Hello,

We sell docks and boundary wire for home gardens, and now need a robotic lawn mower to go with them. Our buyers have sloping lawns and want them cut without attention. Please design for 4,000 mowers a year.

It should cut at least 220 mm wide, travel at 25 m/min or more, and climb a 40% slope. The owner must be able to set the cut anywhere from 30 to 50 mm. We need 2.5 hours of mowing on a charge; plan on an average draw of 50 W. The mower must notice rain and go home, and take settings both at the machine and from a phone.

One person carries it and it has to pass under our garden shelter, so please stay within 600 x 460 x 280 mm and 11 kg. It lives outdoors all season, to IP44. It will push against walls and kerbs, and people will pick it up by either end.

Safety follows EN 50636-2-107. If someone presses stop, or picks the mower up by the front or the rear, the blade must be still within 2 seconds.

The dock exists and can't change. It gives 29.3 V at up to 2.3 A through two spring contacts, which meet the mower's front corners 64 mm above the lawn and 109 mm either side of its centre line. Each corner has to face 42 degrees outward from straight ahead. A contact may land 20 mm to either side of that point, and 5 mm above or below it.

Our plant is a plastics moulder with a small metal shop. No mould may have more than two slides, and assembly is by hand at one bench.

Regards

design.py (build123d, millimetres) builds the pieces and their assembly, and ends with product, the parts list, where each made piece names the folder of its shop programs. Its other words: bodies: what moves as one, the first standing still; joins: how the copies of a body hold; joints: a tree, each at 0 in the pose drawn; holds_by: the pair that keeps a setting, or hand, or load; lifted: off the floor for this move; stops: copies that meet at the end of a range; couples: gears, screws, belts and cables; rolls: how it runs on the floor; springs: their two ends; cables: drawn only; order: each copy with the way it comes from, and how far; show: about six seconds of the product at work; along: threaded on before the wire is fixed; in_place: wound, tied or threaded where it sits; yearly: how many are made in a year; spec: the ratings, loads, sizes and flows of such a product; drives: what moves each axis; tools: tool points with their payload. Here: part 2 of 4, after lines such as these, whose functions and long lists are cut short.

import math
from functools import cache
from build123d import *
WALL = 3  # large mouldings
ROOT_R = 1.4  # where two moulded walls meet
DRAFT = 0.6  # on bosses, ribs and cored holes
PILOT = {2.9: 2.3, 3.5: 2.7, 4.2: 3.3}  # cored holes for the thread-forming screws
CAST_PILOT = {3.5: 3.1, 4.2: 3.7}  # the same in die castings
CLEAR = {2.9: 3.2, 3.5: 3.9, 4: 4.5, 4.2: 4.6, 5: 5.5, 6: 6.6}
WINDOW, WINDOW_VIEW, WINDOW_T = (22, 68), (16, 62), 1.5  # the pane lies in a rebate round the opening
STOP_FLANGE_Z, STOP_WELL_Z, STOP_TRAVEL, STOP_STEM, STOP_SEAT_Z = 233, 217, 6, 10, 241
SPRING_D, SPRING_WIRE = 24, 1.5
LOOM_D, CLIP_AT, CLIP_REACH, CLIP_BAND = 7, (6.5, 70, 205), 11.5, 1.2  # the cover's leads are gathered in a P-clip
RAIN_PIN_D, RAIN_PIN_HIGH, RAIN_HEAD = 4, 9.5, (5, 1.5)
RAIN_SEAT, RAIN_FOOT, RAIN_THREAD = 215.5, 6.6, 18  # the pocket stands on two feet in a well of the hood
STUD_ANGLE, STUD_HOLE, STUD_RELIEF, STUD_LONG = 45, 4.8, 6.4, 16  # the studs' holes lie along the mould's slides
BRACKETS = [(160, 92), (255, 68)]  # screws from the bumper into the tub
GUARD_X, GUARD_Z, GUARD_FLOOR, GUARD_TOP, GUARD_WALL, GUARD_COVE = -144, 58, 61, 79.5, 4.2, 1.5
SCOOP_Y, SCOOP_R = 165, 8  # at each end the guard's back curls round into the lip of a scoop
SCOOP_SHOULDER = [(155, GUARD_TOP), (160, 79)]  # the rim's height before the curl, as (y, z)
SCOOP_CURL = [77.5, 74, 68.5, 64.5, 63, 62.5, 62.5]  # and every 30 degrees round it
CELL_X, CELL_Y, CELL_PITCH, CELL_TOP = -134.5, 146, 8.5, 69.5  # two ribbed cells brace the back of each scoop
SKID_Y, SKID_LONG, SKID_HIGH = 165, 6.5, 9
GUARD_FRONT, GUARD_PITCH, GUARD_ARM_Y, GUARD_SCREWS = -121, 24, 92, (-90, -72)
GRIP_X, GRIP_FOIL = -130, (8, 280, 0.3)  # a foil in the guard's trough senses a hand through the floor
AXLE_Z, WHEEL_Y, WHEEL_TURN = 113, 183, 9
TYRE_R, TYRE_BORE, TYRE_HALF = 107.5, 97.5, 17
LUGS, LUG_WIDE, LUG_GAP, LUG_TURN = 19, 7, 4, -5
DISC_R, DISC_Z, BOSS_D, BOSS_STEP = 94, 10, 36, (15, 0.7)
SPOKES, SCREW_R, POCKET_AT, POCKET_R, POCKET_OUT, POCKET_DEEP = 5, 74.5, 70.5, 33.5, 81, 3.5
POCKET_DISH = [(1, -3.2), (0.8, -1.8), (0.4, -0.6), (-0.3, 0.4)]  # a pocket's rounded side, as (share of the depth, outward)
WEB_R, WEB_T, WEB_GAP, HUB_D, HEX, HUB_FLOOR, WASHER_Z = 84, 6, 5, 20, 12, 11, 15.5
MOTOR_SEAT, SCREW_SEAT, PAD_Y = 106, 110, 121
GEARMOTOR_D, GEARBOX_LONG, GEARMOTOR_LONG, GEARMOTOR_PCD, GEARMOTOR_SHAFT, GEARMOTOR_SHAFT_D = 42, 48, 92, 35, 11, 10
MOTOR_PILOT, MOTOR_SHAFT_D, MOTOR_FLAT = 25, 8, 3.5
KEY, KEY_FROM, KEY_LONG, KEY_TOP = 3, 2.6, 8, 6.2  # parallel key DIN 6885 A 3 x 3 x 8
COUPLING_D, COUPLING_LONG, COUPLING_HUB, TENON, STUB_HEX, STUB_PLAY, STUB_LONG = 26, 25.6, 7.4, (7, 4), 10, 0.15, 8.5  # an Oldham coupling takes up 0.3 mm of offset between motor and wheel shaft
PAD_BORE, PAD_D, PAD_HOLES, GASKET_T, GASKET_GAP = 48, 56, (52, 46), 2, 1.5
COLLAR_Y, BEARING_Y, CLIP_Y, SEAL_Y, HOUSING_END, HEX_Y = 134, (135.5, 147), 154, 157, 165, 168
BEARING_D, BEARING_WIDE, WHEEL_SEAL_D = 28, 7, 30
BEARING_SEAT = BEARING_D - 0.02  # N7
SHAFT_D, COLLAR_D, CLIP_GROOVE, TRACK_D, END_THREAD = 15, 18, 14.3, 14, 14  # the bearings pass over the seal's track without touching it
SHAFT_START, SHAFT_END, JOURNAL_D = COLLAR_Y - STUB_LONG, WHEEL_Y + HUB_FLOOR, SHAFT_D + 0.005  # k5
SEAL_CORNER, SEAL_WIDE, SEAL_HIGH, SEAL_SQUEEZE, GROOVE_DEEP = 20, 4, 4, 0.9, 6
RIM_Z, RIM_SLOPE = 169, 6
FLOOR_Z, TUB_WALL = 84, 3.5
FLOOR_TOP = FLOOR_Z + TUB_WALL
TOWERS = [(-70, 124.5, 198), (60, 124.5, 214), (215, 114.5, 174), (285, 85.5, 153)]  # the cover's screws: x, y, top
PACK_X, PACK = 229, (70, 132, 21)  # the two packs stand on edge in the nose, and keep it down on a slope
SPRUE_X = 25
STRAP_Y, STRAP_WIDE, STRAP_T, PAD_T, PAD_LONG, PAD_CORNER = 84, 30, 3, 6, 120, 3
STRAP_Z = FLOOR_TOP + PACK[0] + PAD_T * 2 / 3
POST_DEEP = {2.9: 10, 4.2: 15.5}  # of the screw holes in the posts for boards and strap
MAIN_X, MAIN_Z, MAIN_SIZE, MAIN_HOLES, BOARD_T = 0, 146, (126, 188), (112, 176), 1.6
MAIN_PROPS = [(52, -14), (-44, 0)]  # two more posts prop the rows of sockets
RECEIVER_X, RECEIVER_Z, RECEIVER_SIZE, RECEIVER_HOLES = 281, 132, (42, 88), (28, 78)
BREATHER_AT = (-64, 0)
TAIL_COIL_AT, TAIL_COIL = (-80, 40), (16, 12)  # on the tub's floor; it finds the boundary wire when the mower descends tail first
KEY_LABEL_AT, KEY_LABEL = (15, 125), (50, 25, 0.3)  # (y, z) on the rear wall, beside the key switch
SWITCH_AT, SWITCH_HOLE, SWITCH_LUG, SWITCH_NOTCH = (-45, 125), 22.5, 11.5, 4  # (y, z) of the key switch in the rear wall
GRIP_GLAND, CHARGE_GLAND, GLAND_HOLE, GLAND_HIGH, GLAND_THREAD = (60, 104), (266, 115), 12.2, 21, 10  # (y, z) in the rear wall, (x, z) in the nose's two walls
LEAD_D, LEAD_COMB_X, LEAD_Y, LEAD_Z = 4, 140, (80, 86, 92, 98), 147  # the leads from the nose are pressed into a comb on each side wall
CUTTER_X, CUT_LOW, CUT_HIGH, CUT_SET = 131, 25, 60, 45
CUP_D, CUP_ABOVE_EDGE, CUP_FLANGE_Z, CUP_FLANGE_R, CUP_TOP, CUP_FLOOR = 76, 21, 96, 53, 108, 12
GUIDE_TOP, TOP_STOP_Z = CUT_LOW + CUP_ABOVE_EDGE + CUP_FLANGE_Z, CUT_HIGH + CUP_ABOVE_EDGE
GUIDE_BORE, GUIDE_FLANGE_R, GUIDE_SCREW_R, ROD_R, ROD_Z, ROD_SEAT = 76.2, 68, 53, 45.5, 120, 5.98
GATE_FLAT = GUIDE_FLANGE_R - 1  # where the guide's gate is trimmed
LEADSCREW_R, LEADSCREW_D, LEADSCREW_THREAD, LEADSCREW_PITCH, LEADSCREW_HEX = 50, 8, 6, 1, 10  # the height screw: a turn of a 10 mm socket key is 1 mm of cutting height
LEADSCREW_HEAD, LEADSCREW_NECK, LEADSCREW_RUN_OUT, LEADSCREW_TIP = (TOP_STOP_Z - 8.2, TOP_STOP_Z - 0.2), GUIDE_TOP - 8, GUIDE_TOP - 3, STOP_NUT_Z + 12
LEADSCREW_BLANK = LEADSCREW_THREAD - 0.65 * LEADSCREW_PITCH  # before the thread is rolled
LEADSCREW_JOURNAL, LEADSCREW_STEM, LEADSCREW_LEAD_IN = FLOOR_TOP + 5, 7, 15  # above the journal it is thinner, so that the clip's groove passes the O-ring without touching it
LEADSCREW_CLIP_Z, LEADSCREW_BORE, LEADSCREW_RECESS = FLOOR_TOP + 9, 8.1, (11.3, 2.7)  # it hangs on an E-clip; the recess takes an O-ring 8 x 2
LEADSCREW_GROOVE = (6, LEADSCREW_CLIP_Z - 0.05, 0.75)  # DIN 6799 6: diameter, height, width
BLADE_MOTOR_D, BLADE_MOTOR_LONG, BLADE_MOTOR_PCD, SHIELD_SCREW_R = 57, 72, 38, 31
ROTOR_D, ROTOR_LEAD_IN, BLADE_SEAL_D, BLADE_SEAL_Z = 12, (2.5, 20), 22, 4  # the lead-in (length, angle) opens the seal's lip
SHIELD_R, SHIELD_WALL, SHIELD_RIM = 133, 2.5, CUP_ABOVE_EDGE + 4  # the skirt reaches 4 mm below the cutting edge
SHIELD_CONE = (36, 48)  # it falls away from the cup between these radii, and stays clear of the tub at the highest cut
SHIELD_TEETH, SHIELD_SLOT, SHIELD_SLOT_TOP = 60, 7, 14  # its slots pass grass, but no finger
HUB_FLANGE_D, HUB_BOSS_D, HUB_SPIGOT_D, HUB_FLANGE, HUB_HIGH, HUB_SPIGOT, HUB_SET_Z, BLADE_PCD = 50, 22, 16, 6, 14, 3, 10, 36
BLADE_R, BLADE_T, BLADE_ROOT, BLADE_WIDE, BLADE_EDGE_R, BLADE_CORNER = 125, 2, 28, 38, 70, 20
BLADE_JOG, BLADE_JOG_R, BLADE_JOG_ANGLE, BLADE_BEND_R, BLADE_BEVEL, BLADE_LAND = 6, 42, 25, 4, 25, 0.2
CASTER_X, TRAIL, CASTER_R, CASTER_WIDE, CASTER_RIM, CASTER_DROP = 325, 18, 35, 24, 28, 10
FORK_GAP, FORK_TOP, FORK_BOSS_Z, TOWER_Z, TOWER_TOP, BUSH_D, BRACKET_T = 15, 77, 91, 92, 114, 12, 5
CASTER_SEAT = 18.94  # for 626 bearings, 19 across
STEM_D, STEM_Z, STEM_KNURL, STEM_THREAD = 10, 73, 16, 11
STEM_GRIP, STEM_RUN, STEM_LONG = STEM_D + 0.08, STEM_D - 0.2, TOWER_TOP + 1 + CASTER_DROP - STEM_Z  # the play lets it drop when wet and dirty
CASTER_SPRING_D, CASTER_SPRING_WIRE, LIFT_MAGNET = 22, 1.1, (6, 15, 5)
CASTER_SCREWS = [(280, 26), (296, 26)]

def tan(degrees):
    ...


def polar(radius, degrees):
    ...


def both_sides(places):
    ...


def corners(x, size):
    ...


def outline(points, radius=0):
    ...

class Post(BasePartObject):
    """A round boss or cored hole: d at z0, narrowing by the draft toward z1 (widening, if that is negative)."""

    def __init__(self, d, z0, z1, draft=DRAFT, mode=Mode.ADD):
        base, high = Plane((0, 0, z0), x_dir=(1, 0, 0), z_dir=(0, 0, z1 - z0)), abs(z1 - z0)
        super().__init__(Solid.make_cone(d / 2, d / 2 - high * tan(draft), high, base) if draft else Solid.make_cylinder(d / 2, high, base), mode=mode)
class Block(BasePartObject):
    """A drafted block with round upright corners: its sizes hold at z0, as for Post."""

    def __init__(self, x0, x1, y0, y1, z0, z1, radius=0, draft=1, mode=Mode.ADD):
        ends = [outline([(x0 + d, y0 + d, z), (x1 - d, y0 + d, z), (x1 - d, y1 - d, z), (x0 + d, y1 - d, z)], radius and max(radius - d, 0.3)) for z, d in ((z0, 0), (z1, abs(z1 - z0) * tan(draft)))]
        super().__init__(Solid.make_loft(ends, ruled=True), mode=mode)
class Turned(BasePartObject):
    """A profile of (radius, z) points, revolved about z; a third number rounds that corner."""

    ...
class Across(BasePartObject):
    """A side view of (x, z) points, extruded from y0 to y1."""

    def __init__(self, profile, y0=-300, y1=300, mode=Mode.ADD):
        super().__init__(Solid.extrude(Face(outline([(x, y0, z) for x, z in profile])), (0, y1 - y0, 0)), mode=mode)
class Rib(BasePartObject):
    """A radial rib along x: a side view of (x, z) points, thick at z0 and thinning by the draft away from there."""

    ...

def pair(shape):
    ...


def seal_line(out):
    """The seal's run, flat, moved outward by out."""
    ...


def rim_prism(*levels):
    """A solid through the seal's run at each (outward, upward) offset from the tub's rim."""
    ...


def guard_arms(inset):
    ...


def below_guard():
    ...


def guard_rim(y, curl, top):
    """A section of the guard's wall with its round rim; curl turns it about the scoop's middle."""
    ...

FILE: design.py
@cache
def make_rear_guard():
    inside, middle = GUARD_X + GUARD_WALL, GUARD_X + SCOOP_R
    curl = [guard_rim(SCOOP_Y, 30 * k, top) for k, top in enumerate(SCOOP_CURL)]
    shoulder = [guard_rim(y, 0, top) for y, top in SCOOP_SHOULDER] + curl[:1]
    with BuildPart() as wall:  # the left half
        extrude(Face(shoulder[0]), SCOOP_SHOULDER[0][0], dir=(0, -1, 0))
        add([Solid.make_loft(shoulder), Solid.make_loft(curl)])
        extrude(Face(curl[-1]), SCOOP_Y - CELL_Y, dir=(0, -1, 0))
    with BuildPart() as cells:  # of the left end, with its skid
        Block(inside - 2, CELL_X, CELL_Y - 0.8, CELL_Y + 2 * CELL_PITCH + 1, GUARD_FLOOR - 1, CELL_TOP, 1.5)
        with Locations(*((0, CELL_Y + k * CELL_PITCH) for k in (0, 1))):
            Block(inside + 0.3, CELL_X - 1.8, 1.2, CELL_PITCH - 0.9, GUARD_FLOOR - 1, CELL_TOP, 0.8, -1, mode=Mode.SUBTRACT)
        with Locations((GUARD_X + 0.5, SKID_Y)):
            Block(0, SKID_LONG, -2, 2, GUARD_Z, GUARD_Z - SKID_HIGH, 1.8, 3)
    with BuildPart() as trough:
        Block(inside + 0.3, GUARD_FRONT - WALL, 1 - CELL_Y, CELL_Y - 1, GUARD_FLOOR, GUARD_TOP, 3, -1)
        fillet(trough.edges().group_by(Axis.Z)[0], GUARD_COVE)
    with BuildPart() as guard:
        add(pair(wall.part))
        with BuildSketch(Plane.XY.offset(GUARD_Z)):
            with Locations((middle, 0)):
                SlotCenterToCenter(2 * SCOOP_Y, 2 * SCOOP_R - GUARD_WALL, rotation=90)
        extrude(amount=GUARD_FLOOR - GUARD_Z)
        Block(inside - 2, GUARD_FRONT, -CELL_Y - 1, CELL_Y + 1, GUARD_Z, CELL_TOP - 1, 1.5, 1)
        add(trough.part, mode=Mode.SUBTRACT)
        with GridLocations(0, GUARD_PITCH, 1, 12):  # ribs, which leave a lane for the foil
            lane = GRIP_X - GRIP_FOIL[0] / 2 - 0.5
            Rib([(inside - 2, GUARD_FLOOR - 1), (lane, GUARD_FLOOR - 1), (lane - 0.5, CELL_TOP), (inside - 2, GUARD_TOP - 3)], 2, GUARD_FLOOR - 1)
        add(guard_arms(0))
        add(guard_arms(WALL), mode=Mode.SUBTRACT)
        add(below_guard(), mode=Mode.SUBTRACT)
        add(pair(cells.part))
        drains = [(inside + 3.6, 3 * GUARD_PITCH * k) for k in (-1, 0, 1)] + both_sides([(inside + 1.9, CELL_Y + k * CELL_PITCH) for k in (0.5, 1.5)] + [(middle, SCOOP_Y + 1.5)])
        with Locations(*drains):
            Post(2, GUARD_Z, GUARD_FLOOR + 1, -1, mode=Mode.SUBTRACT)
        with Locations(*both_sides([(x, GUARD_ARM_Y) for x in GUARD_SCREWS])):
            Post(CLEAR[4.2], FLOOR_Z, FLOOR_Z - WALL, 0, mode=Mode.SUBTRACT)
    return guard.part


# ---------------------------------------------------------------- drive wheels


@cache
def make_tyre():
    with BuildPart() as tyre:
        with BuildSketch(Plane.XZ) as section:
            half = [(WEB_R, WEB_T / 2), (TYRE_BORE - 1, WEB_T / 2), (TYRE_BORE, TYRE_HALF), (TYRE_R, TYRE_HALF)]
            Polygon(*[(r, -z) for r, z in half], *reversed(half), align=None)
            fillet([v for v in section.vertices() if abs(v.X - TYRE_BORE) < 1.5], 1.5)
        revolve(axis=Axis.Z)
        for side in (1, -1):  # two rows of lugs, half a pitch apart
            with BuildSketch(Plane.XY.offset(side * LUG_GAP / 2)):
                with PolarLocations(0, LUGS, start_angle=LUG_TURN + (side < 0) * 180 / LUGS):
                    Polygon((TYRE_R - 1, -LUG_WIDE / 2 - 0.4), (AXLE_Z, -LUG_WIDE / 2 + 0.3), (AXLE_Z, LUG_WIDE / 2 - 0.3), (TYRE_R - 1, LUG_WIDE / 2 + 0.4), align=None)
                Circle(AXLE_Z, mode=Mode.INTERSECT)
            extrude(amount=side * (TYRE_HALF - LUG_GAP / 2))
        with BuildSketch(Plane.XY.offset(-WEB_T / 2)):  # eyes round the discs' screw bosses
            with PolarLocations(SCREW_R + 5, SPOKES):
                SlotCenterToCenter(10, 19)
            with PolarLocations(SCREW_R, SPOKES):
                Circle(4.8, mode=Mode.SUBTRACT)
        extrude(amount=WEB_T)
    return tyre.part


def wheel_pockets(grow):
    wires = []
    for share, out in POCKET_DISH:
        z, out = DISC_Z - share * (POCKET_DEEP + grow), out + grow
        with BuildSketch(Plane.XY.offset(z)) as petal:
            with Locations((POCKET_AT, 0)):
                Circle(POCKET_R + out)
            Circle(POCKET_OUT + out, mode=Mode.INTERSECT)
            fillet(petal.vertices().filter_by(lambda v: abs(v.Y) > 10), 3 + out / 2)
        wires.append(petal.sketch.face().outer_wire())
    petal = Solid.make_loft(wires)
    return [petal.rotate(Axis.Z, (k + 0.5) * 360 / SPOKES) for k in range(SPOKES)]


@cache
def make_outer_disc():
    back, under, boss, hub_end, step = WEB_GAP / 2, DISC_Z - WALL, BOSS_D / 2, HEX_Y + 1 - WHEEL_Y, TYRE_HALF - BOSS_STEP[1]
    with BuildPart() as disc:
        Turned((0, WASHER_Z), (10, WASHER_Z), (10.3, TYRE_HALF), (BOSS_STEP[0] - 0.3, TYRE_HALF), (BOSS_STEP[0], step), (boss - 1, step), (boss - 0.2, step - 0.8), (boss, DISC_Z), (DISC_R - 5, DISC_Z),
               (DISC_R - 0.3, DISC_Z - 1.5), (DISC_R, back), (DISC_R - 3, back), (DISC_R - 3.5, under - 0.5), (DISC_R - 5, under), (boss - 3, under), (boss - 3.3, TYRE_HALF - 3.5), (HUB_D / 2 + 0.3, TYRE_HALF - 3.5), (HUB_D / 2 - 0.2, hub_end), (0, hub_end))
        with BuildPart() as backs:
            add(wheel_pockets(2.5))
            Post(2 * DISC_R, under + 1, DISC_Z + 5, 0, mode=Mode.SUBTRACT)
        with PolarLocations(0, SPOKES):
            Rib([(8, -back), (SCREW_R - 13, -back), (SCREW_R - 12, WEB_T / 2 + 0.5), (SCREW_R - 3, WEB_T / 2 + 0.5), (SCREW_R - 3, under + 1), (boss - 2, under + 1), (boss - 2, WASHER_Z - 1), (8, WASHER_Z - 1)], 2, under)
        with PolarLocations(SCREW_R, SPOKES):
            Post(15, under + 1, WEB_T / 2 + 0.5, 2)
            Post(9.2, under, -back)
            Post(10.6, under, DISC_Z + 1, -3, mode=Mode.SUBTRACT)
            Post(CLEAR[4], -back, DISC_Z, 0, mode=Mode.SUBTRACT)
        add(wheel_pockets(0), mode=Mode.SUBTRACT)
        for z, across in ((hub_end, HEX + 0.55), (HUB_FLOOR, HEX + 0.1)):  # socket for the shaft's hexagon
            with BuildSketch(Plane.XY.offset(z)):
                RegularPolygon(across / 2, 6, major_radius=False)
        loft(mode=Mode.SUBTRACT)
        Post(CLEAR[6], HUB_FLOOR, TYRE_HALF, 0, mode=Mode.SUBTRACT)
    return disc.part


@cache
def make_inner_disc():
    face, back, skirt_end = -WEB_GAP / 2, -WEB_GAP / 2 - WALL, HOUSING_END - 5 - WHEEL_Y
    with BuildPart() as disc:
        Turned((HUB_D / 2 + 0.3, face), (DISC_R, face), (DISC_R - 0.2, -DISC_Z), (DISC_R - 2.6, -DISC_Z), (DISC_R - 3, back, ROOT_R), (21.8, back, ROOT_R), (21.4, skirt_end), (19.4, skirt_end), (19, back, ROOT_R), (HUB_D / 2 + 0.4, back))
        with PolarLocations(0, SPOKES, start_angle=180 / SPOKES):
            Rib([(20, back + 1), (DISC_R - 2, back + 1), (DISC_R - 2, -DISC_Z), (20, -DISC_Z - 5)], 2, back)
        with PolarLocations(SCREW_R, SPOKES):
            Post(13, back + 1, back - 3, 2)
            Post(CLEAR[4], face, back, 0, mode=Mode.SUBTRACT)
        with BuildSketch(Plane.XY.offset(back)):
            with PolarLocations(SCREW_R, SPOKES):
                RegularPolygon(3.6, 6, major_radius=False)
        extrude(amount=-4, mode=Mode.SUBTRACT)
    return disc.part


# ---------------------------------------------------------------- tub and wheel drives


def rim_z(x):
    return RIM_Z - x * tan(RIM_SLOPE)


def axle_plane(side):
    """On the axle at the centre plane: z points out to that side's wheel."""
    return Plane((0, 0, AXLE_Z), x_dir=(1, 0, 0), z_dir=(0, side, 0))


def tub_body(inset):
    with BuildPart() as body:
        add(rim_prism((-2 - inset - 105 * tan(1), -105), (-2 - inset + inset * tan(1), inset)))
        Block(-200, 400, -200, 200, 0, FLOOR_Z + inset, 0, 0, mode=Mode.SUBTRACT)
        if inset:
            fillet(body.faces().sort_by(Axis.Z)[0].edges(), ROOT_R)
        with Locations((SPRUE_X, 0)):  # dimple for the sprue
            Post(24 - inset, TOP_STOP_Z + inset, FLOOR_TOP + 1, -45)
    return body.part


@cache
def on_tub(x, y, z, heading):
    """On the tub's wall, where a level line from (x, y, z) leaves it: z points out of the wall, y up."""
    point, normal = tub_body(0).find_intersection_points(Axis((x, y, z), (*polar(1, heading), 0)))[-1]
    return Plane(point, x_dir=Vector(0, 0, 1).cross(normal), z_dir=normal)


def switch_plane():
    """On the rear wall: z points out of it, y to the left."""
    wall = on_tub(0, *SWITCH_AT, 180)
    return Plane(wall.origin, x_dir=wall.y_dir, z_dir=wall.z_dir)


def gland_planes():
    """Of the right and the left charging lead, and of the grip foil's lead."""
    return [on_tub(CHARGE_GLAND[0], 0, CHARGE_GLAND[1], 90 * side) for side in (-1, 1)] + [on_tub(0, *GRIP_GLAND, 180)]


def tub_drillings():
    """The holes in the walls, as (plane, diameter): the notch for the switch's lug, the switch and the glands."""
    switch = switch_plane()
    return [(switch.shift_origin(switch.from_local_coords((0, SWITCH_LUG))), SWITCH_NOTCH), (switch, SWITCH_HOLE), *((plane, GLAND_HOLE) for plane in gland_planes())]


def tub_posts():
    """The posts for the two boards and the battery strap, as (places, top, screw)."""
    return (corners(MAIN_X, MAIN_HOLES) + MAIN_PROPS, MAIN_Z, 2.9), (corners(RECEIVER_X, RECEIVER_HOLES), RECEIVER_Z, 2.9), (both_sides([(PACK_X, STRAP_Y)]), STRAP_Z, 4.2)


def tub_hollows(grow):
    """The rooms that are cored from below: in the cover's screw towers and in the posts."""
    with BuildPart() as hollows:
        for x, y, top in both_sides(TOWERS):
            with Locations((x, y)):
                Post(9 + 2 * grow, top - WALL + grow, rim_z(x) - 12, -DRAFT)
        for places, top, screw in tub_posts():
            with Locations(*places):
                Post(5 + 2 * grow, top - POST_DEEP[screw] - WALL + grow, FLOOR_Z - 1, -2)
    return hollows.part


@cache
def moulded_tub():
    with BuildPart() as comb:
        with Locations(Rot(0, 0, 90)):
            Rib([(LEAD_Y[0] - 6, FLOOR_TOP - 1), (109, FLOOR_TOP - 1), (110, LEAD_Z + 6), (LEAD_Y[0] - 5, LEAD_Z + 6)], 3.4, FLOOR_TOP)
        with Locations(*((0, y) for y in LEAD_Y)):
            Block(-3, 3, 0.1 - LEAD_D / 2, LEAD_D / 2 - 0.1, LEAD_Z - LEAD_D / 2, LEAD_Z + 7, 0, -DRAFT, mode=Mode.SUBTRACT)
    with BuildPart() as tub:
        add(tub_body(0))
        add(rim_prism((4.7, -GROOVE_DEEP - WALL), (4.9, 0)))
        for x, y, top in both_sides(TOWERS):
            with Locations((x, y)):
                Post(14.6, rim_z(x), top)
                Post(14.6, rim_z(x), rim_z(x) - 8, 2)
        add(tub_body(TUB_WALL), mode=Mode.SUBTRACT)
        with BuildPart(mode=Mode.SUBTRACT):  # the seal's groove
            add(rim_prism((2.2, -GROOVE_DEEP), (2.4, 1)))
            add(rim_prism((-2.2, -GROOVE_DEEP), (-2.4, 1)), mode=Mode.SUBTRACT)
        for side in (1, -1):  # a seat inside for each gearmotor, and a pad outside for its bearing housing
            Block(-20, 20, *sorted((side * (MOTOR_SEAT + 0.1), side * (SCREW_SEAT - 0.5))), FLOOR_TOP - 1, AXLE_Z + 22, 0, DRAFT)
            with Locations((0, side * (MOTOR_SEAT + 1))), GridLocations(2 * polar(GEARMOTOR_PCD / 2, 45)[0], 0, 2, 1):  # two square lands
                Block(-3.5, 3.5, -1, 1, FLOOR_TOP - 1, AXLE_Z + 16.5, 0, 0)
            with Locations(axle_plane(side)):
                Post(PAD_D, PAD_Y - GASKET_GAP, SCREW_SEAT - 1, -1)
                Post(PAD_BORE - 0.2, SCREW_SEAT, PAD_Y, -DRAFT, mode=Mode.SUBTRACT)
                with GridLocations(*PAD_HOLES, 2, 2):
                    Post(9, PAD_Y, SCREW_SEAT - 1, -1)
                    Post(PILOT[4.2], PAD_Y, SCREW_SEAT + 0.5, mode=Mode.SUBTRACT)
                Post(MOTOR_PILOT + 0.2, MOTOR_SEAT - 1, SCREW_SEAT, 0, mode=Mode.SUBTRACT)
                Post(COUPLING_D + 1.8, MOTOR_SEAT + 1.8, SCREW_SEAT, 0, mode=Mode.SUBTRACT)
                with PolarLocations(GEARMOTOR_PCD / 2, 4, start_angle=45):
                    Post(CLEAR[4], MOTOR_SEAT - 1, SCREW_SEAT, 0, mode=Mode.SUBTRACT)
        with Locations((CUTTER_X, 0)):  # opening for the cup, with the O-ring's recess and a pilot for the guide
            Post(CUP_D + 9, FLOOR_Z, TOP_STOP_Z, 1)
            with Locations((LEADSCREW_R, 0)):  # seat of the height screw, with its O-ring's recess
                Post(17, FLOOR_Z, TOP_STOP_Z, 1)
                Post(LEADSCREW_D + 0.4, TOP_STOP_Z, FLOOR_TOP, -DRAFT, mode=Mode.SUBTRACT)
                Post(LEADSCREW_RECESS[0], FLOOR_TOP - LEADSCREW_RECESS[1], FLOOR_TOP, -DRAFT, mode=Mode.SUBTRACT)
            Turned((GUIDE_FLANGE_R + 0.2, FLOOR_TOP), (GUIDE_FLANGE_R + 2.2, FLOOR_TOP), (GUIDE_FLANGE_R + 2, FLOOR_TOP + 2), (GUIDE_FLANGE_R + 0.5, FLOOR_TOP + 2))
            Post(CUP_D + 0.8, TOP_STOP_Z, FLOOR_TOP, 0, mode=Mode.SUBTRACT)
            Post(CUP_D + 4.8, FLOOR_TOP - 4, FLOOR_TOP, -DRAFT, mode=Mode.SUBTRACT)
            with PolarLocations(GUIDE_SCREW_R, 4, start_angle=45):
                Post(CLEAR[4.2], FLOOR_Z, FLOOR_TOP, 0, mode=Mode.SUBTRACT)
            with PolarLocations(0, 6, start_angle=67.5, angular_range=270):  # floor ribs
                Rib([(GUIDE_FLANGE_R + 1, FLOOR_TOP - 1), (100, FLOOR_TOP - 1), (100, FLOOR_TOP + 1), (GUIDE_FLANGE_R + 6, FLOOR_TOP + 8), (GUIDE_FLANGE_R + 1.2, FLOOR_TOP + 2)], 2, FLOOR_TOP)
        add(pair(comb.part.moved(Pos(LEAD_COMB_X, 0))))
        with Locations(*both_sides(CASTER_SCREWS[:1])):  # ribs tie the caster's bosses to the nose wall
            Rib([(-22, FLOOR_TOP - 1), (24.5, FLOOR_TOP - 1), (24.5, FLOOR_TOP + 12), (-3, FLOOR_TOP + 12), (-22, FLOOR_TOP + 1)], 2.4, FLOOR_TOP)
        with Locations(*both_sides(BRACKETS + CASTER_SCREWS + [(x, GUARD_ARM_Y) for x in GUARD_SCREWS])):  # blind bosses, screwed from below
            Post(8.8, FLOOR_TOP - 1, FLOOR_Z + 16.5, 1)
            Post(PILOT[4.2], FLOOR_Z, FLOOR_Z + 14.5, mode=Mode.SUBTRACT)
        for places, top, screw in tub_posts():
            with Locations(*places):
                step = top - POST_DEEP[screw] - 1
                Post(9.6, step, FLOOR_TOP - 1, -2)
                Post(2 * screw + 0.4, top, step, -1)
                Post(PILOT[screw], top, step + 1, mode=Mode.SUBTRACT)
        add(tub_hollows(0), mode=Mode.SUBTRACT)
        for x, y, top in both_sides(TOWERS):
            with Locations((x, y)):
                Post(CLEAR[4.2], top, top - WALL, 0, mode=Mode.SUBTRACT)
        with Locations(BREATHER_AT):
            Post(8, FLOOR_Z, FLOOR_TOP, 0, mode=Mode.SUBTRACT)
        ends = [Location((PACK_X + k * PACK[2] / 2, side * PACK[1] / 2, FLOOR_TOP), (0, 0, 90 * side)) for k in (1, -1) for side in (1, -1)]
        sides = [Location((PACK_X + k * PACK[2], side * 45, FLOOR_TOP), (0, 0, 90 - 90 * k)) for k in (1, -1) for side in (1, -1)]
        for places, high in ((ends, 32), (sides, 48)):  # stops round the packs, each with a lead-in
            with Locations(*places):
                Rib([(0.3, -1), (10.3, -1), (3.5, high), (1.8, high), (0.8, high - 3)], 3, 0)
    return tub.part


@cache
def make_tub():
    with BuildPart() as tub:
        add(moulded_tub())
        for plane, d in tub_drillings():
            with Locations(plane):
                Post(d, 1, -TUB_WALL - 1, 0, mode=Mode.SUBTRACT)
    return tub.part


def housing(cast):
    """For two 6902 bearings (15 x 28 x 7) and a 14 x 30 x 7 lip seal. As cast, the three seats have stock and draft."""
    face, (first, second), seat, seal = PAD_Y + 4, BEARING_Y, BEARING_SEAT / 2, WHEEL_SEAL_D / 2
    shoulder = first + BEARING_WIDE
    if cast:
        seats = [(seat - 0.3, first + 0.4), (seat - 0.7, shoulder - 0.3), (12.8, shoulder - 0.3), (13, second + 0.3), (seat - 0.7, second + 0.3), (seat - 0.3, SEAL_Y + 0.3), (seal - 0.7, SEAL_Y + 0.3), (seal - 0.3, HOUSING_END)]
    else:
        seats = [(seat, first - 0.05), (seat, shoulder), (12.8, shoulder), (13, second), (seat, second), (seat, SEAL_Y - 1), (seat + 0.4, SEAL_Y), (seal, SEAL_Y), (seal, HOUSING_END - 0.8), (seal + 0.4, HOUSING_END)]
    with BuildPart() as part:
        Block(-PAD_HOLES[0] / 2 - 7, PAD_HOLES[0] / 2 + 7, -PAD_HOLES[1] / 2 - 7, PAD_HOLES[1] / 2 + 7, PAD_Y, face, 7, 2)
        Post(36, face, HOUSING_END, 0.9)
        Turned((21.2, PAD_Y), (PAD_BORE / 2 - 0.2, PAD_Y), (PAD_BORE / 2 - 0.35, PAD_Y - 3.4), (PAD_BORE / 2 - 0.9, PAD_Y - 4), (21.5, PAD_Y - 4))
        with PolarLocations(0, 4):
            Rib([(16, face - 1), (29, face - 1), (28.8, face + 1), (16, HOUSING_END - 8)], 2.6, face)
        Turned((0, PAD_Y), (15, PAD_Y), (seat + 0.4, first - 0.65), *seats, (0, HOUSING_END), mode=Mode.SUBTRACT)
        with GridLocations(*PAD_HOLES, 2, 2):
            Post(CLEAR[4.2], PAD_Y, face, -3, mode=Mode.SUBTRACT)
    return part.part


@cache
def make_bearing_housing():
    return housing(cast=False)


@cache
def make_gasket():
    with BuildPart() as gasket:
        with BuildSketch():
            Circle(PAD_D / 2)
            Circle(PAD_BORE / 2, mode=Mode.SUBTRACT)
        extrude(amount=GASKET_T)
    return gasket.part


def over_corners(across):
    """The radius that a hexagon is turned to, with its corners broken."""
    return round(across / math.sqrt(3) - 0.2, 2)


def wheel_shaft_profile():
    """Outside of the wheel shaft from its outer end, before the two hexagons and the clip's groove: the wheel's end, then the motor's."""
    r, track, corner, stub = JOURNAL_D / 2, TRACK_D / 2, over_corners(HEX), over_corners(STUB_HEX)
    return ([(corner - 0.8, SHAFT_END), (corner, SHAFT_END - 0.8), (corner, HEX_Y), (track, HEX_Y - 2), (track, SEAL_Y + 0.5), (r, SEAL_Y - 0.8), (r, BEARING_Y[0]), (COLLAR_D / 2, BEARING_Y[0])],
            [(COLLAR_D / 2, COLLAR_Y), (stub, COLLAR_Y), (stub, SHAFT_START + 0.8), (stub - 0.8, SHAFT_START)])


@cache
def make_wheel_shaft():
    wheel_end, motor_end = wheel_shaft_profile()
    with BuildPart() as shaft:
        Turned((0, SHAFT_END), *wheel_end, *motor_end, (0, SHAFT_START))
        Turned((CLIP_GROOVE / 2, CLIP_Y), (9, CLIP_Y), (9, CLIP_Y + 1.1), (CLIP_GROOVE / 2, CLIP_Y + 1.1), mode=Mode.SUBTRACT)  # DIN 471 15 x 1
        for across, start, end in ((HEX, HEX_Y, SHAFT_END), (STUB_HEX - STUB_PLAY, SHAFT_START, COLLAR_Y)):  # for the wheel and for the coupling
            with BuildSketch(Plane.XY.offset(start)):
                Circle(SHAFT_D)
                RegularPolygon(across / 2, 6, major_radius=False, mode=Mode.SUBTRACT)
            extrude(amount=end - start, mode=Mode.SUBTRACT)
        Turned((0, SHAFT_END), (3, SHAFT_END), (3, SHAFT_END - END_THREAD), (2.5, SHAFT_END - END_THREAD), (2.5, SHAFT_END - END_THREAD - 4), (0, SHAFT_END - END_THREAD - 5.5), mode=Mode.SUBTRACT)  # M6
    return shaft.part


@cache
def make_battery_strap():
    with BuildPart() as strap:
        with BuildSketch():
            RectangleRounded(2 * STRAP_Y + 16, STRAP_WIDE, 8)
            with GridLocations(2 * STRAP_Y, 0, 2, 1):
                Circle(2.5, mode=Mode.SUBTRACT)
        extrude(amount=STRAP_T)
    return strap.part


@cache
def make_battery_pad():
    with BuildPart() as pad:
        with BuildSketch():
            RectangleRounded(PAD_LONG, STRAP_WIDE, PAD_CORNER)
        extrude(amount=PAD_T)
    return pad.part


@cache
def make_display_window():
    with BuildPart() as window:
        with BuildSketch():
            RectangleRounded(WINDOW[0] - 0.2, WINDOW[1] - 0.2, 1.5)
        extrude(amount=WINDOW_T)
    return window.part


def board(size, holes):
    with BuildPart() as bare:
        with BuildSketch():
            RectangleRounded(*size, 3)
            with GridLocations(*holes, 2, 2):
                Circle(CLEAR[2.9] / 2, mode=Mode.SUBTRACT)
        extrude(amount=BOARD_T)
    return bare.part


@cache
def make_main_board():
    return board(MAIN_SIZE, MAIN_HOLES)


@cache
def make_receiver_board():
    return board(RECEIVER_SIZE, RECEIVER_HOLES)


def rain_pin_profile(shank):
    r, head, top = RAIN_PIN_D / 2, RAIN_HEAD[0] / 2, RAIN_PIN_HIGH
    return [(0, -RAIN_THREAD), (shank / 2, -RAIN_THREAD), (shank / 2, 0), (r, 0), (r, top - RAIN_HEAD[1]), (head, top - RAIN_HEAD[1]), (head, top - 0.8), (head - 0.3, top - 0.3), (head - 1, top), (0, top)]


@cache
def make_rain_pin():
    with BuildPart() as pin:
        Turned(*rain_pin_profile(3))  # M3
    return pin.part


def coil(d, wire, long):
    with BuildPart() as spring:
        with BuildSketch():
            Circle(d / 2)
            Circle(d / 2 - wire, mode=Mode.SUBTRACT)
        extrude(amount=long)
    return spring.part


@cache
def make_stop_spring():
    return coil(SPRING_D, SPRING_WIRE, STOP_SEAT_Z - STOP_WELL_Z)

# ---------------------------------------------------------------- cutting unit


def guide(cast):
    """The cutter guide. As cast, its bore and the seats of the rod and the height screw have stock and draft."""
    flange, rod_top = FLOOR_TOP + 4, GUIDE_TOP - 4
    with BuildPart() as part:
        Post(2 * GUIDE_FLANGE_R, FLOOR_TOP, flange, 1)
        Block(-15, 15, GATE_FLAT, GUIDE_FLANGE_R + 1, FLOOR_TOP, flange, 0, -1, mode=Mode.SUBTRACT)
        Post(GUIDE_BORE + 7.5, flange, GUIDE_TOP, 1.2)
        with Locations((LEADSCREW_R, 0)):
            Block(-16, 7.8, -7.8, 7.8, flange, LEADSCREW_CLIP_Z, 7, 2)
            Post(LEADSCREW_BORE - 0.4 * cast, LEADSCREW_CLIP_Z, FLOOR_TOP, 2.5 * cast, mode=Mode.SUBTRACT)
        with Locations((-ROD_R, 0)):
            Post(13.5, flange, rod_top, 1.2)
            Post(ROD_SEAT - 0.4 * cast, rod_top, ROD_Z, DRAFT * cast, mode=Mode.SUBTRACT)
            Post(5.6, ROD_Z - 2.5, FLOOR_TOP, -1, mode=Mode.SUBTRACT)
        with PolarLocations(0, 4, start_angle=45):
            Rib([(GUIDE_BORE / 2 + 1, flange - 1), (GUIDE_SCREW_R - 3, flange - 1), (GUIDE_SCREW_R - 3, flange + 10), (GUIDE_BORE / 2 + 1, rod_top)], 2.4, flange)
        with PolarLocations(GUIDE_SCREW_R, 4, start_angle=45):
            Post(9.4, flange, FLOOR_TOP + 16, 1.5)
            Post(CAST_PILOT[4.2] + 0.1, FLOOR_TOP, FLOOR_TOP + 14, mode=Mode.SUBTRACT)
        Post(GUIDE_BORE - 2.9 * cast, FLOOR_TOP, GUIDE_TOP, -1.2 * cast, mode=Mode.SUBTRACT)
        Post(GUIDE_BORE + 1.2, GUIDE_TOP, GUIDE_TOP - 2, 30, mode=Mode.SUBTRACT)
    return part.part


@cache
def make_cutter_guide():
    return guide(cast=False)


def height_screw_profile(d):
    """From the tip, d across, to the head; the lower cone leads the journal into its O-ring."""
    journal, stem, blank, cone = LEADSCREW_D / 2, LEADSCREW_STEM / 2, LEADSCREW_BLANK / 2, LEADSCREW_RUN_OUT - 1.5 * LEADSCREW_PITCH
    lead_in = [(stem, round(LEADSCREW_JOURNAL + (journal - stem) / tan(LEADSCREW_LEAD_IN), 1)), (journal, LEADSCREW_JOURNAL)]
    return [(blank - 0.3, LEADSCREW_TIP), (d / 2, LEADSCREW_TIP - 0.6), (d / 2, LEADSCREW_RUN_OUT), (blank, LEADSCREW_RUN_OUT - 0.3), (blank, cone), (stem, LEADSCREW_NECK), *lead_in, (journal, LEADSCREW_HEAD[1])]


@cache
def make_height_screw():
    """M6, greased. It locks itself, and its O-ring keeps it from creeping."""
    d, z, wide = LEADSCREW_GROOVE
    with BuildPart() as screw:
        Turned((0, LEADSCREW_TIP), *height_screw_profile(LEADSCREW_THREAD), (0, LEADSCREW_HEAD[1]))
        Turned((d / 2, z), (d, z), (d, z + wide), (d / 2, z + wide), mode=Mode.SUBTRACT)
        with BuildSketch(Plane.XY.offset(LEADSCREW_HEAD[0])):
            RegularPolygon(LEADSCREW_HEX / 2, 6, major_radius=False)
        extrude(amount=LEADSCREW_HEAD[1] - LEADSCREW_HEAD[0])
    return screw.part


def cup(cast):
    """The motor cup, z = 0 at its lower edge; its PTFE coat lets it slide dry in the guide. As cast, its sliding face, the height screw's hole and the bore for the 12 x 22 x 7 seal have stock and draft."""
    r, seat, flange, bore, mouth = CUP_D / 2, CUP_FLOOR + WALL, CUP_FLANGE_Z + WALL, BLADE_SEAL_D / 2, BLADE_SEAL_Z
    outside = [(r + 0.25, 0), (r + 1.2, CUP_FLANGE_Z)] if cast else [(r - 0.8, 0), (r, 2), (r, CUP_FLANGE_Z)]
    inside = [(bore - 0.75, mouth + 7), (bore - 0.25, mouth)] if cast else [(bore, mouth + 7), (bore, mouth + 0.8), (bore + 0.3, mouth)]
    with BuildPart() as part:
        Turned((r - 2.6, 0), *outside, (CUP_FLANGE_R - 0.3, CUP_FLANGE_Z), (CUP_FLANGE_R, CUP_TOP), (CUP_FLANGE_R - 2.2, CUP_TOP), (CUP_FLANGE_R - 2.8, flange), (r - 2.2, flange), (r - 3.9, seat), (MOTOR_PILOT / 2 + 0.2, seat),
               (MOTOR_PILOT / 2 + 0.05, seat - 1.7), (7, seat - 1.7), (7.2, mouth + 7), *inside, (bore + 2.6, mouth), (bore + 3.1, CUP_FLOOR), (r - 3.3, CUP_FLOOR))
        with PolarLocations(SHIELD_SCREW_R, 4):
            Block(-4, 5.2, -3.5, 3.5, 0, CUP_FLOOR + 1, 1, -3)
            if not cast:
                Turned((0, 0), (CAST_PILOT[3.5] / 2, 0), (CAST_PILOT[3.5] / 2, CUP_FLOOR - 0.5), (0, CUP_FLOOR + 0.4), mode=Mode.SUBTRACT)
        with PolarLocations(BLADE_MOTOR_PCD / 2, 4, start_angle=45):
            Post(CLEAR[4], CUP_FLOOR, seat, 0, mode=Mode.SUBTRACT)
        with Locations((-ROD_R, 0)):
            Post(6.4, CUP_FLANGE_Z, flange, 0, mode=Mode.SUBTRACT)
        with BuildSketch(Plane.XY.offset(CUP_FLANGE_Z)):  # the height screw's ear leans outward, which drafts it inside and outside the rim
            with Locations((LEADSCREW_R, 0)):
                Circle(LEADSCREW_THREAD + 0.5)
        extrude(amount=math.hypot(0.4, CUP_TOP - CUP_FLANGE_Z), dir=(0.4, 0, CUP_TOP - CUP_FLANGE_Z))
        with Locations((LEADSCREW_R, 0)):
            Post(LEADSCREW_THREAD - 1.3 * cast, CUP_TOP, CUP_FLANGE_Z, 2 * cast, mode=Mode.SUBTRACT)  # M6
    return part.part


@cache
def make_motor_cup():
    return cup(cast=False)


def shield_slots():
    with BuildPart() as slots:
        with PolarLocations(SHIELD_R, SHIELD_TEETH, start_angle=180 / SHIELD_TEETH):
            Block(-6, 3, -SHIELD_SLOT / 2, SHIELD_SLOT / 2, -SHIELD_RIM, -SHIELD_SLOT_TOP, 0, 3.5)
    return slots.part


def shield_key_hole():
    """The socket key reaches the height screw through it."""
    with BuildPart() as hole:
        with Locations((LEADSCREW_R, 0)):
            Post(LEADSCREW_HEX + 7, -10, 1, -3.5)
    return hole.part


@cache
def make_blade_shield():
    """A dish with a comb all round the blade; z = 0 at the cup's lower edge."""
    t, hole, (seat, foot) = SHIELD_WALL, HUB_FLANGE_D / 2 + 1.2, SHIELD_CONE
    with BuildPart() as shield:
        with BuildSketch(Plane.XZ) as section:
            Polygon((hole, 0), (hole, -t), (seat - 0.5, -t), (foot - 0.5, -5 - t), (SHIELD_R - t - 0.8, -7 - t), (SHIELD_R - t, -SHIELD_RIM), (SHIELD_R, -SHIELD_RIM), (SHIELD_R - 0.3, -7), (foot, -5), (seat, 0), align=None)
            fillet([v for v in section.vertices() if v.X > SHIELD_SCREW_R and v.Y > -SHIELD_SLOT_TOP], 3)
        revolve(axis=Axis.Z)
        add(shield_slots(), mode=Mode.SUBTRACT)
        with PolarLocations(SHIELD_SCREW_R, 4):
            Post(CLEAR[3.5], 0, -t, 0, mode=Mode.SUBTRACT)
        add(shield_key_hole(), mode=Mode.SUBTRACT)
    return shield.part


@cache
def make_blade_hub():
    """z = 0 on the face that bears on the blade."""
    bore, spigot, flange, boss = MOTOR_SHAFT_D / 2, HUB_SPIGOT_D / 2 - 0.1, HUB_FLANGE_D / 2, HUB_BOSS_D / 2
    with BuildPart() as hub:
        Turned((bore, -HUB_SPIGOT), (spigot - 0.5, -HUB_SPIGOT), (spigot, 0.5 - HUB_SPIGOT), (spigot, 0), (flange, 0), (flange, HUB_FLANGE), (boss, HUB_FLANGE), (boss, HUB_HIGH - 0.5), (boss - 0.5, HUB_HIGH), (bore + 0.3, HUB_HIGH), (bore, HUB_HIGH - 0.3))
        with PolarLocations(BLADE_PCD / 2, 4, start_angle=45):
            Post(5, 0, HUB_FLANGE, 0, mode=Mode.SUBTRACT)  # M5
        with Locations(Plane((0, 0, HUB_SET_Z), z_dir=(1, 0, 0))):
            Post(4, 0, HUB_BOSS_D, 0, mode=Mode.SUBTRACT)  # M4
    return hub.part


def blade_slope():
    """Length of the straight between the two bends of an arm."""
    turn = math.radians(BLADE_JOG_ANGLE)
    return (BLADE_JOG - (2 * BLADE_BEND_R + BLADE_T) * (1 - math.cos(turn))) / math.sin(turn)


def blade_plan(longer=0):
    """The star seen from above; as a flat blank its arms are longer by what the steps take up."""
    root, wide, corner = BLADE_ROOT / 2, BLADE_WIDE / 2, BLADE_ROOT / 2 + BLADE_CORNER
    side = [(corner, root), (BLADE_EDGE_R - 5 + longer, root), (BLADE_EDGE_R + longer, wide), (math.sqrt(BLADE_R**2 - wide**2) + longer, wide)]
    with BuildLine() as arm:
        Polyline(*[(x, -y) for x, y in side])
        ThreePointArc((side[-1][0], -wide), (BLADE_R + longer, 0), side[-1])
        Polyline(*reversed(side))
        RadiusArc((corner, root), (root, corner), BLADE_CORNER)
    with BuildSketch() as star:
        make_face([edge.rotate(Axis.Z, 90 * k) for k in range(4) for edge in arm.edges()])
        Circle(HUB_SPIGOT_D / 2, mode=Mode.SUBTRACT)
        with PolarLocations(BLADE_PCD / 2, 4, start_angle=45):
            Circle(CLEAR[5] / 2, mode=Mode.SUBTRACT)
    return star.sketch.face()


@cache
def make_blade():
    """z = 0 under the middle; each arm steps down to its cutting height."""
    wide = BLADE_WIDE / 2
    with BuildPart() as arm:
        with BuildSketch(Plane.XZ):
            with BuildLine():
                flat = Line((0, BLADE_T / 2), (BLADE_JOG_R, BLADE_T / 2))
                down = JernArc(flat @ 1, flat % 1, BLADE_BEND_R + BLADE_T / 2, -BLADE_JOG_ANGLE)
                slope = PolarLine(down @ 1, blade_slope(), -BLADE_JOG_ANGLE)
                level = JernArc(slope @ 1, slope % 1, BLADE_BEND_R + BLADE_T / 2, BLADE_JOG_ANGLE)
                Line(level @ 1, (BLADE_R + 1, (level @ 1).Y))
                offset(amount=BLADE_T / 2)
            make_face()
        extrude(amount=wide + 5, both=True)
        with BuildSketch(Plane.YZ.offset(BLADE_EDGE_R - 5)):  # both edges are ground, so the blade cuts either way round
            edge = BLADE_LAND - BLADE_JOG
            Polygon((wide, edge), (wide, edge + 5), (wide - 5 / tan(BLADE_BEVEL), edge + 5), align=None)
            mirror(about=Plane.YZ)
        extrude(amount=BLADE_R, mode=Mode.SUBTRACT)
    with BuildPart() as blade:
        with PolarLocations(0, 4):
            add(arm.part)
        extrude(blade_plan(), 10, both=True, mode=Mode.INTERSECT)
    return blade.part


# ---------------------------------------------------------------- caster


def bracket(cast):
    """About the swivel axis; the bore is cored small, and reamed for two flanged bushes 10 x 12."""
    under = FLOOR_Z - BRACKET_T
    with BuildPart() as part:
        with BuildSketch(Plane.XY.offset(under)) as plate:
            half = [(-52, 35), (-14, 35), (18, 12)]
            Polygon(*[(x, -y) for x, y in half], *reversed(half), align=None)
            fillet(plate.vertices(), 6)
        extrude(amount=BRACKET_T, taper=2)
        Post(CASTER_SPRING_D + 8.5, FLOOR_Z, TOWER_Z + WALL, 2)
        Post(BUSH_D + 7.4, TOWER_Z + WALL, TOWER_TOP, 1.5)
        with PolarLocations(0, 2, start_angle=118, angular_range=248):
            Rib([(7, FLOOR_Z - 1), (35, FLOOR_Z - 1), (34.8, FLOOR_Z + 2), (7, TOWER_TOP - 3)], 3, FLOOR_Z)
        Post(CASTER_SPRING_D + 2, TOWER_Z, under, -2, mode=Mode.SUBTRACT)
        Post(BUSH_D - 0.6 * cast, TOWER_Z, TOWER_TOP, 1.2 * cast, mode=Mode.SUBTRACT)
        for end, deep in ((TOWER_Z, 2.5), (TOWER_TOP, -2.5)):
            Post(BUSH_D + 0.6, end, end + deep, 30, mode=Mode.SUBTRACT)
        with Locations(*((x - CASTER_X, y) for x, y in both_sides(CASTER_SCREWS))):
            Post(CLEAR[4.2], under, FLOOR_Z, -2, mode=Mode.SUBTRACT)
    return part.part


@cache
def make_caster_bracket():
    return bracket(cast=False)


@cache
def make_caster_spring():
    return coil(CASTER_SPRING_D, CASTER_SPRING_WIRE, TOWER_Z - FORK_TOP)


def fork_body(inset):
    with BuildPart() as body:
        half = FORK_GAP + 4 - inset + (CASTER_R - 20) * tan(DRAFT)
        Block(-40, 13 + inset, -half, half, 20, FORK_TOP - inset, 0, DRAFT)
        Across([(-60, CASTER_R - 4), (-TRAIL - 10, CASTER_R - 4), (-TRAIL - 7, FORK_TOP + 1), (-60, FORK_TOP + 1)], mode=Mode.SUBTRACT)  # the rear edge leans, for the mould's shut-off
    return body.part


def below_fork():
    with BuildPart() as part:
        Across([(-60, 0), (-60, CASTER_R - 4), (-TRAIL - 10, CASTER_R - 4), (-TRAIL - 5, CASTER_R - 9), (-TRAIL + 4, CASTER_R - 9), (-TRAIL + 9, CASTER_R - 4), (11, FORK_TOP - 4), (60, FORK_TOP - 4), (60, 0)], -60, 60)
    return part.part


def fork():
    """The fork as moulded, about the swivel axis."""
    with BuildPart() as part:
        add(fork_body(0))
        add(fork_body(4), mode=Mode.SUBTRACT)
        add(below_fork(), mode=Mode.SUBTRACT)
        Post(STEM_D + 8.4, FORK_TOP, FORK_BOSS_Z)
        Post(STEM_D - 0.6, FORK_BOSS_Z, STEM_Z, mode=Mode.SUBTRACT)
        Post(STEM_D + 0.8, FORK_BOSS_Z, FORK_BOSS_Z - 2, 30, mode=Mode.SUBTRACT)
    return part.part


@cache
def make_caster_fork():
    with BuildPart() as part:
        add(fork())
        Post(STEM_D, STEM_Z, FORK_BOSS_Z, 0, mode=Mode.SUBTRACT)
        with Locations(Plane((-TRAIL, 0, CASTER_R), z_dir=(0, 1, 0))):
            Post(6.1, -25, 25, 0, mode=Mode.SUBTRACT)
    return part.part


@cache
def make_caster_stem():
    """z = 0 at its knurled end; the top is tapped M5 for the screw of the stop washer and the magnets."""
    grip, run, floor = STEM_GRIP / 2, STEM_RUN / 2, STEM_LONG - STEM_THREAD
    with BuildPart() as stem:
        Turned((0, 0), (grip - 0.4, 0), (grip, 0.4), (grip, STEM_KNURL), (run, STEM_KNURL), (run, STEM_LONG - 0.5), (run - 0.5, STEM_LONG), (0, STEM_LONG))
        Turned((0, STEM_LONG), (2.5, STEM_LONG), (2.5, floor), (2.1, floor), (2.1, floor - 3), (0, floor - 4.25), mode=Mode.SUBTRACT)
    return stem.part


def caster_wheel(moulded):
    """For two 626 bearings (6 x 19 x 6), which the axle's spacers hold against the middle land. As moulded, their seats have stock and draft."""
    half, seat = CASTER_WIDE / 2, CASTER_SEAT / 2
    bore = [(seat - 0.35, half - 6), (seat - 0.25, half)] if moulded else [(seat, half - 6), (seat, half - 0.5), (seat + 0.4, half)]
    with BuildPart() as wheel:
        side = [(8.2, 0), (8.3, half - 6), *bore, (12.2, half), (12.4, 1.5, ROOT_R), (CASTER_RIM - 2.8, 1.5, ROOT_R), (CASTER_RIM - 2.6, half), (CASTER_RIM - 0.4, half), (CASTER_RIM, 0)]
        Turned(*side, *[(r, -z, *rounded) for r, z, *rounded in reversed(side[1:-1])])
    return wheel.part


@cache
def make_caster_wheel():
    return caster_wheel(moulded=False)


@cache
def make_caster_tyre():
    half = CASTER_WIDE / 2
    with BuildPart() as tyre:
        with BuildSketch(Plane.XZ) as section:
            Polygon((CASTER_RIM, 0), (CASTER_RIM - 0.4, -half), (CASTER_R - 0.8, -half), (CASTER_R, 0), (CASTER_R - 0.8, half), (CASTER_RIM - 0.4, half), align=None)
            fillet([v for v in section.vertices() if CASTER_RIM + 2 < v.X < CASTER_R - 0.1], 4)
        revolve(axis=Axis.Z)
    return tyre.part


# ---------------------------------------------------------------- bought parts


def hexagon(across, z0, z1):
    return Solid.extrude(Face(outline([(*polar(across / math.sqrt(3), 60 * k), z0) for k in range(6)])), (0, 0, z1 - z0))


@cache
def make_ring(bore, outside, high):
    with BuildPart() as ring:
        Turned((bore / 2, 0), (outside / 2, 0), (outside / 2, high), (bore / 2, high))
    return ring.part


@cache
def make_tapping_screw(d, length):
    r, head, high = d / 2, 0.95 * d, 0.83 * d
    with BuildPart() as screw:
        Turned((0, -length), (0.1 * d, -length), (r, 0.8 * d - length), (r, 0), (head, 0), (head, 0.55 * high), (0.65 * head, high), (0, high))
        with PolarLocations(0, 2, angular_range=180):
            Block(-r, r, -0.1 * d, 0.1 * d, 0.4 * high, high, 0, 0, mode=Mode.SUBTRACT)
    return screw.part


@cache
def make_cap_screw(d, length):
    head, key = {4: (3.5, 3), 5: (4.25, 4), 6: (5, 5)}[d]
    with BuildPart() as screw:
        Turned((0, -length), (0.39 * d, -length), (d / 2, 0.12 * d - length), (d / 2, 0), (head, 0), (head, 0.9 * d), (head - 0.1 * d, d), (0, d))
        add(hexagon(key, 0.45 * d, d), mode=Mode.SUBTRACT)
    return screw.part


@cache
def make_button_screw(d, length):
    with BuildPart() as screw:
        Turned((0, -length), (0.39 * d, -length), (d / 2, 0.12 * d - length), (d / 2, 0), (0.95 * d, 0), (0.95 * d, 0.08 * d), (0.8 * d, 0.3 * d), (0.39 * d, 0.55 * d), (0, 0.55 * d))
        add(hexagon(0.6 * d, 0.2 * d, d), mode=Mode.SUBTRACT)
    return screw.part


@cache
def make_set_screw(length):
    with BuildPart() as screw:
        Turned((0, -length), (1.55, -length), (2, 0.48 - length), (2, 0), (0, 0))
        add(hexagon(2, -2, 0), mode=Mode.SUBTRACT)
    return screw.part


@cache
def make_nut(d, across, high, collar=0):
    with BuildPart() as nut:
        add(hexagon(across, 0, high))
        if collar:
            Post(0.94 * across, high, high + collar, 15)
        Post(d, 0, high + collar, 0, mode=Mode.SUBTRACT)
    return nut.part


@cache
def make_magnet(d, high):
    with BuildPart() as magnet:
        Post(d, 0, high, 0)
    return magnet.part


@cache
def make_guide_rod():
    with BuildPart() as rod:
        Turned((0, 0), (2.4, 0), (3, 0.6), (3, 69.4), (2.4, 70), (0, 70))
    return rod.part


@cache
def make_tub_seal():
    """Cord, laid in the rim's groove; its ends are cut on the slant and bonded."""
    with BuildPart() as seal:
        extrude(Face(seal_line(SEAL_WIDE / 2), [seal_line(-SEAL_WIDE / 2)]), SEAL_HIGH, dir=(0, 0, 1))
    return seal.part


@cache
def make_o_ring(bore, cord):
    with BuildPart() as ring:
        Torus((bore + cord) / 2, cord / 2)
    return ring.part


@cache
def make_lip_seal(d, outside):
    r, h, w = d / 2, (outside - d) / 2, 7
    case = [(0.93, 0), (1, 0.1), (1, 0.9), (0.93, 1), (0.76, 1), (0.72, 0.95), (0.72, 0.28)]
    lip = [(0.3, 0.28), (0.25, 0.42), (0.36, 0.6), (0.36, 0.88), (0.3, 0.95), (0.23, 0.95), (0, 0.72), (0.205, 0.28), (0, 0.1), (0, 0.04), (0.22, 0)]
    with BuildPart() as seal:
        Turned(*[(r + a * h, b * w) for a, b in case], *[(r + a * w, b * w) for a, b in lip])
    return seal.part


@cache
def make_circlip():
    inner = CLIP_GROOVE / 2
    with BuildPart() as clip:
        with BuildSketch():
            with Locations((0, 0.4)):
                Circle(inner + 1.8)
            with Locations((0, -inner - 1)):
                RectangleRounded(10, 4, 1.5)
                Rectangle(3.3, 8, mode=Mode.SUBTRACT)
                with GridLocations(6.7, 0, 2, 1):
                    Circle(0.85, mode=Mode.SUBTRACT)
            Circle(inner, mode=Mode.SUBTRACT)
        extrude(amount=1)
    return clip.part


@cache
def make_e_clip():
    with BuildPart() as clip:
        with BuildSketch():
            Circle(6)
            Circle(3, mode=Mode.SUBTRACT)
            with Locations((5, 0)):
                Rectangle(10, 5.2, mode=Mode.SUBTRACT)
        extrude(amount=0.7)
    return clip.part


@cache
def make_bush():
    """The flange's back is at z = 0, and the sleeve points to +z."""
    with BuildPart() as bush:
        Turned((5, -1), (9, -1), (9, 0), (6, 0), (6, 8.2), (5.7, 9), (5, 9))
    return bush.part


@cache
def make_gland():
    """Body, seal and dome nut, tightened on the lead; z = 0 on the wall, and the thread points to -z."""
    bore = LEAD_D / 2
    with BuildPart() as gland:
        Turned((4, -GLAND_THREAD), (5.3, -GLAND_THREAD), (6, 0.7 - GLAND_THREAD), (6, 0), (7.4, 0), (7.4, 1), (6.2, 1), (6.2, 16), (7.3, 16), (6.5, 19), (4.5, GLAND_HIGH), (bore, GLAND_HIGH), (bore, 8), (4, 8))
        with BuildPart():
            add([hexagon(15, 1, 5), hexagon(15, 8, 16)])
            Post(10, 0, GLAND_HIGH, 0, mode=Mode.SUBTRACT)
    return gland.part


@cache
def make_p_clip():
    """z = 0 under its legs, at the screw; the loom runs along y."""
    middle = LOOM_D / 2 + CLIP_BAND
    with BuildPart() as clip:
        with BuildSketch(Plane.XZ):
            with Locations((-5, 0)):
                Rectangle(CLIP_REACH + 5, 2 * CLIP_BAND, align=Align.MIN)
            with Locations((CLIP_REACH, middle)):
                Circle(middle)
                Circle(LOOM_D / 2, mode=Mode.SUBTRACT)
        extrude(amount=5, both=True)
        Post(4.4, 0, 2 * CLIP_BAND, 0, mode=Mode.SUBTRACT)
    return clip.part


@cache
def make_grip_foil():
    with BuildPart() as foil:
        Box(*GRIP_FOIL, align=(Align.CENTER, Align.CENTER, Align.MIN))
    return foil.part


@cache
def make_key_label():
    with BuildPart() as label:
        Box(*KEY_LABEL, align=(Align.CENTER, Align.CENTER, Align.MIN))
    return label.part


@cache
def make_tail_coil():
    with BuildPart() as drum:
        Post(TAIL_COIL[0], 0, TAIL_COIL[1], 0)
    return drum.part


@cache
def make_switch_head():
    """Of the 22 mm key switch: z = 0 on the wall, and the key stands at +z."""
    with BuildPart() as head:
        Turned((0, 2), (9.65, 2), (9.65, 9), (13.5, 9), (15, 7.5), (15, 0), (11, 0), (11, -16), (8, -16), (8, -2), (0, -2))
        Block(-1.5, 1.5, SWITCH_LUG - 1.2, SWITCH_LUG + 1.2, 0, -1.6, 0, 0)
        Block(7, 12, -1.5, 1.5, -12, -16, 0, 0, mode=Mode.SUBTRACT)  # slot for the key of the contacts' carrier
    return head.part


@cache
def make_switch_nut():
    with BuildPart() as nut:
        add(make_ring(22, 28.6, 5))
        with PolarLocations(14.6, 12):
            Post(2.4, 0, 5, 0, mode=Mode.SUBTRACT)
    return nut.part


@cache
def make_switch_lock():
    with BuildPart() as lock:
        Turned((0, 2), (9.5, 2), (9.5, 9.9), (8.9, 10.5), (0, 10.5))
        Block(-1, 1, -4, 4, 9, 30, 0, 0)
        with BuildSketch(Plane.YZ):
            with Locations((0, 32)):
                RectangleRounded(24, 20, 7)
            with Locations((0, 37)):
                Circle(2.5, mode=Mode.SUBTRACT)
        extrude(amount=1, both=True)
    return lock.part


@cache
def make_switch_contacts():
    with BuildPart() as block:
        Block(-15, 15, -17, 17, -12, -20, 0, 0)
        Post(22.1, -12, -16, 0, mode=Mode.SUBTRACT)
        Block(8.5, 12, -1.45, 1.45, -12.2, -16, 0, 0)
        Block(-4.9, 4.9, -20, 20, -20, -45, 0, 0)
        with GridLocations(0, 30, 1, 2):  # terminal screws
            Post(6.6, -45, -43, 0, mode=Mode.SUBTRACT)
        with GridLocations(0, 40, 1, 2):  # wire entries
            Block(-2.5, 2.5, -4, 4, -35, -39, 0, 0, mode=Mode.SUBTRACT)
    return block.part


@cache
def make_coupling_hub(keyed):
    """z = 0 on its back; the tenon lies along x."""
    wide, high = TENON
    with BuildPart() as hub:
        Post(COUPLING_D, 0, COUPLING_HUB + high, 0)
        for side in (1, -1):
            Block(-COUPLING_D, COUPLING_D, *sorted((side * wide / 2, side * COUPLING_D)), COUPLING_HUB, COUPLING_HUB + high, 0, 0, mode=Mode.SUBTRACT)
        if keyed:
            Post(GEARMOTOR_SHAFT_D, 0, COUPLING_HUB + high, 0, mode=Mode.SUBTRACT)
            Block(0, KEY_TOP + 0.2, -KEY / 2, KEY / 2, 0, COUPLING_HUB + high, 0, 0, mode=Mode.SUBTRACT)
        else:
            add(hexagon(STUB_HEX, 0, COUPLING_HUB + high).rotate(Axis.Z, 90), mode=Mode.SUBTRACT)
    return hub.part


@cache
def make_coupling_disc():
    (wide, high), thick = TENON, COUPLING_LONG - 2 * COUPLING_HUB
    with BuildPart() as disc:
        add(make_ring(13, COUPLING_D, thick))
        Block(-COUPLING_D, COUPLING_D, -wide / 2, wide / 2, 0, high + 0.2, 0, 0, mode=Mode.SUBTRACT)
        Block(-wide / 2, wide / 2, -COUPLING_D, COUPLING_D, thick, thick - high - 0.2, 0, 0, mode=Mode.SUBTRACT)
    return disc.part


@cache
def make_breather():
    with BuildPart() as plug:
        Turned((0, -4), (6, -4), (7, -3), (7, 0), (4, 0), (4, TUB_WALL), (4.5, TUB_WALL), (3.5, TUB_WALL + 3), (2.5, TUB_WALL + 3), (2.5, -2), (0, -2))
    return plug.part


@cache
def make_ring_terminal(d):
    with BuildPart() as terminal:
        with BuildSketch():
            Circle(d)
            with Locations((5, 0)):
                Rectangle(10, 3)
            Circle(d / 2 + 0.15, mode=Mode.SUBTRACT)
        extrude(amount=0.8)
        with Locations(Plane((0, 0, 2), z_dir=(1, 0, 0))):
            Post(4, 8, 17, 0)
    return terminal.part


@cache
def make_weld_stud():
    with BuildPart() as stud:
        Turned((0, 0), (2.75, 0), (2.75, -1), (2, -1), (2, -STUD_LONG), (0, -STUD_LONG))
    return stud.part


@cache
def make_gearmotor_case():
    """The face is at z = 0 and the shaft points to +z."""
    r = GEARMOTOR_D / 2
    with BuildPart() as case:
        Turned((0, -GEARMOTOR_LONG), (r - 1.5, -GEARMOTOR_LONG), (r, 1.5 - GEARMOTOR_LONG), (r, 10 - GEARMOTOR_LONG), (r - 0.7, 10 - GEARMOTOR_LONG), (r - 0.7, -GEARBOX_LONG), (r, -GEARBOX_LONG), (r, 0), (MOTOR_PILOT / 2, 0), (MOTOR_PILOT / 2, 2),
               (GEARMOTOR_SHAFT_D / 2 + 0.02, 2), (GEARMOTOR_SHAFT_D / 2 + 0.02, -16), (12.05, -16), (12.05, -21), (0, -21))
        with PolarLocations(GEARMOTOR_PCD / 2, 4, start_angle=45):
            Post(4, 0, -9, 0, mode=Mode.SUBTRACT)
    return case.part
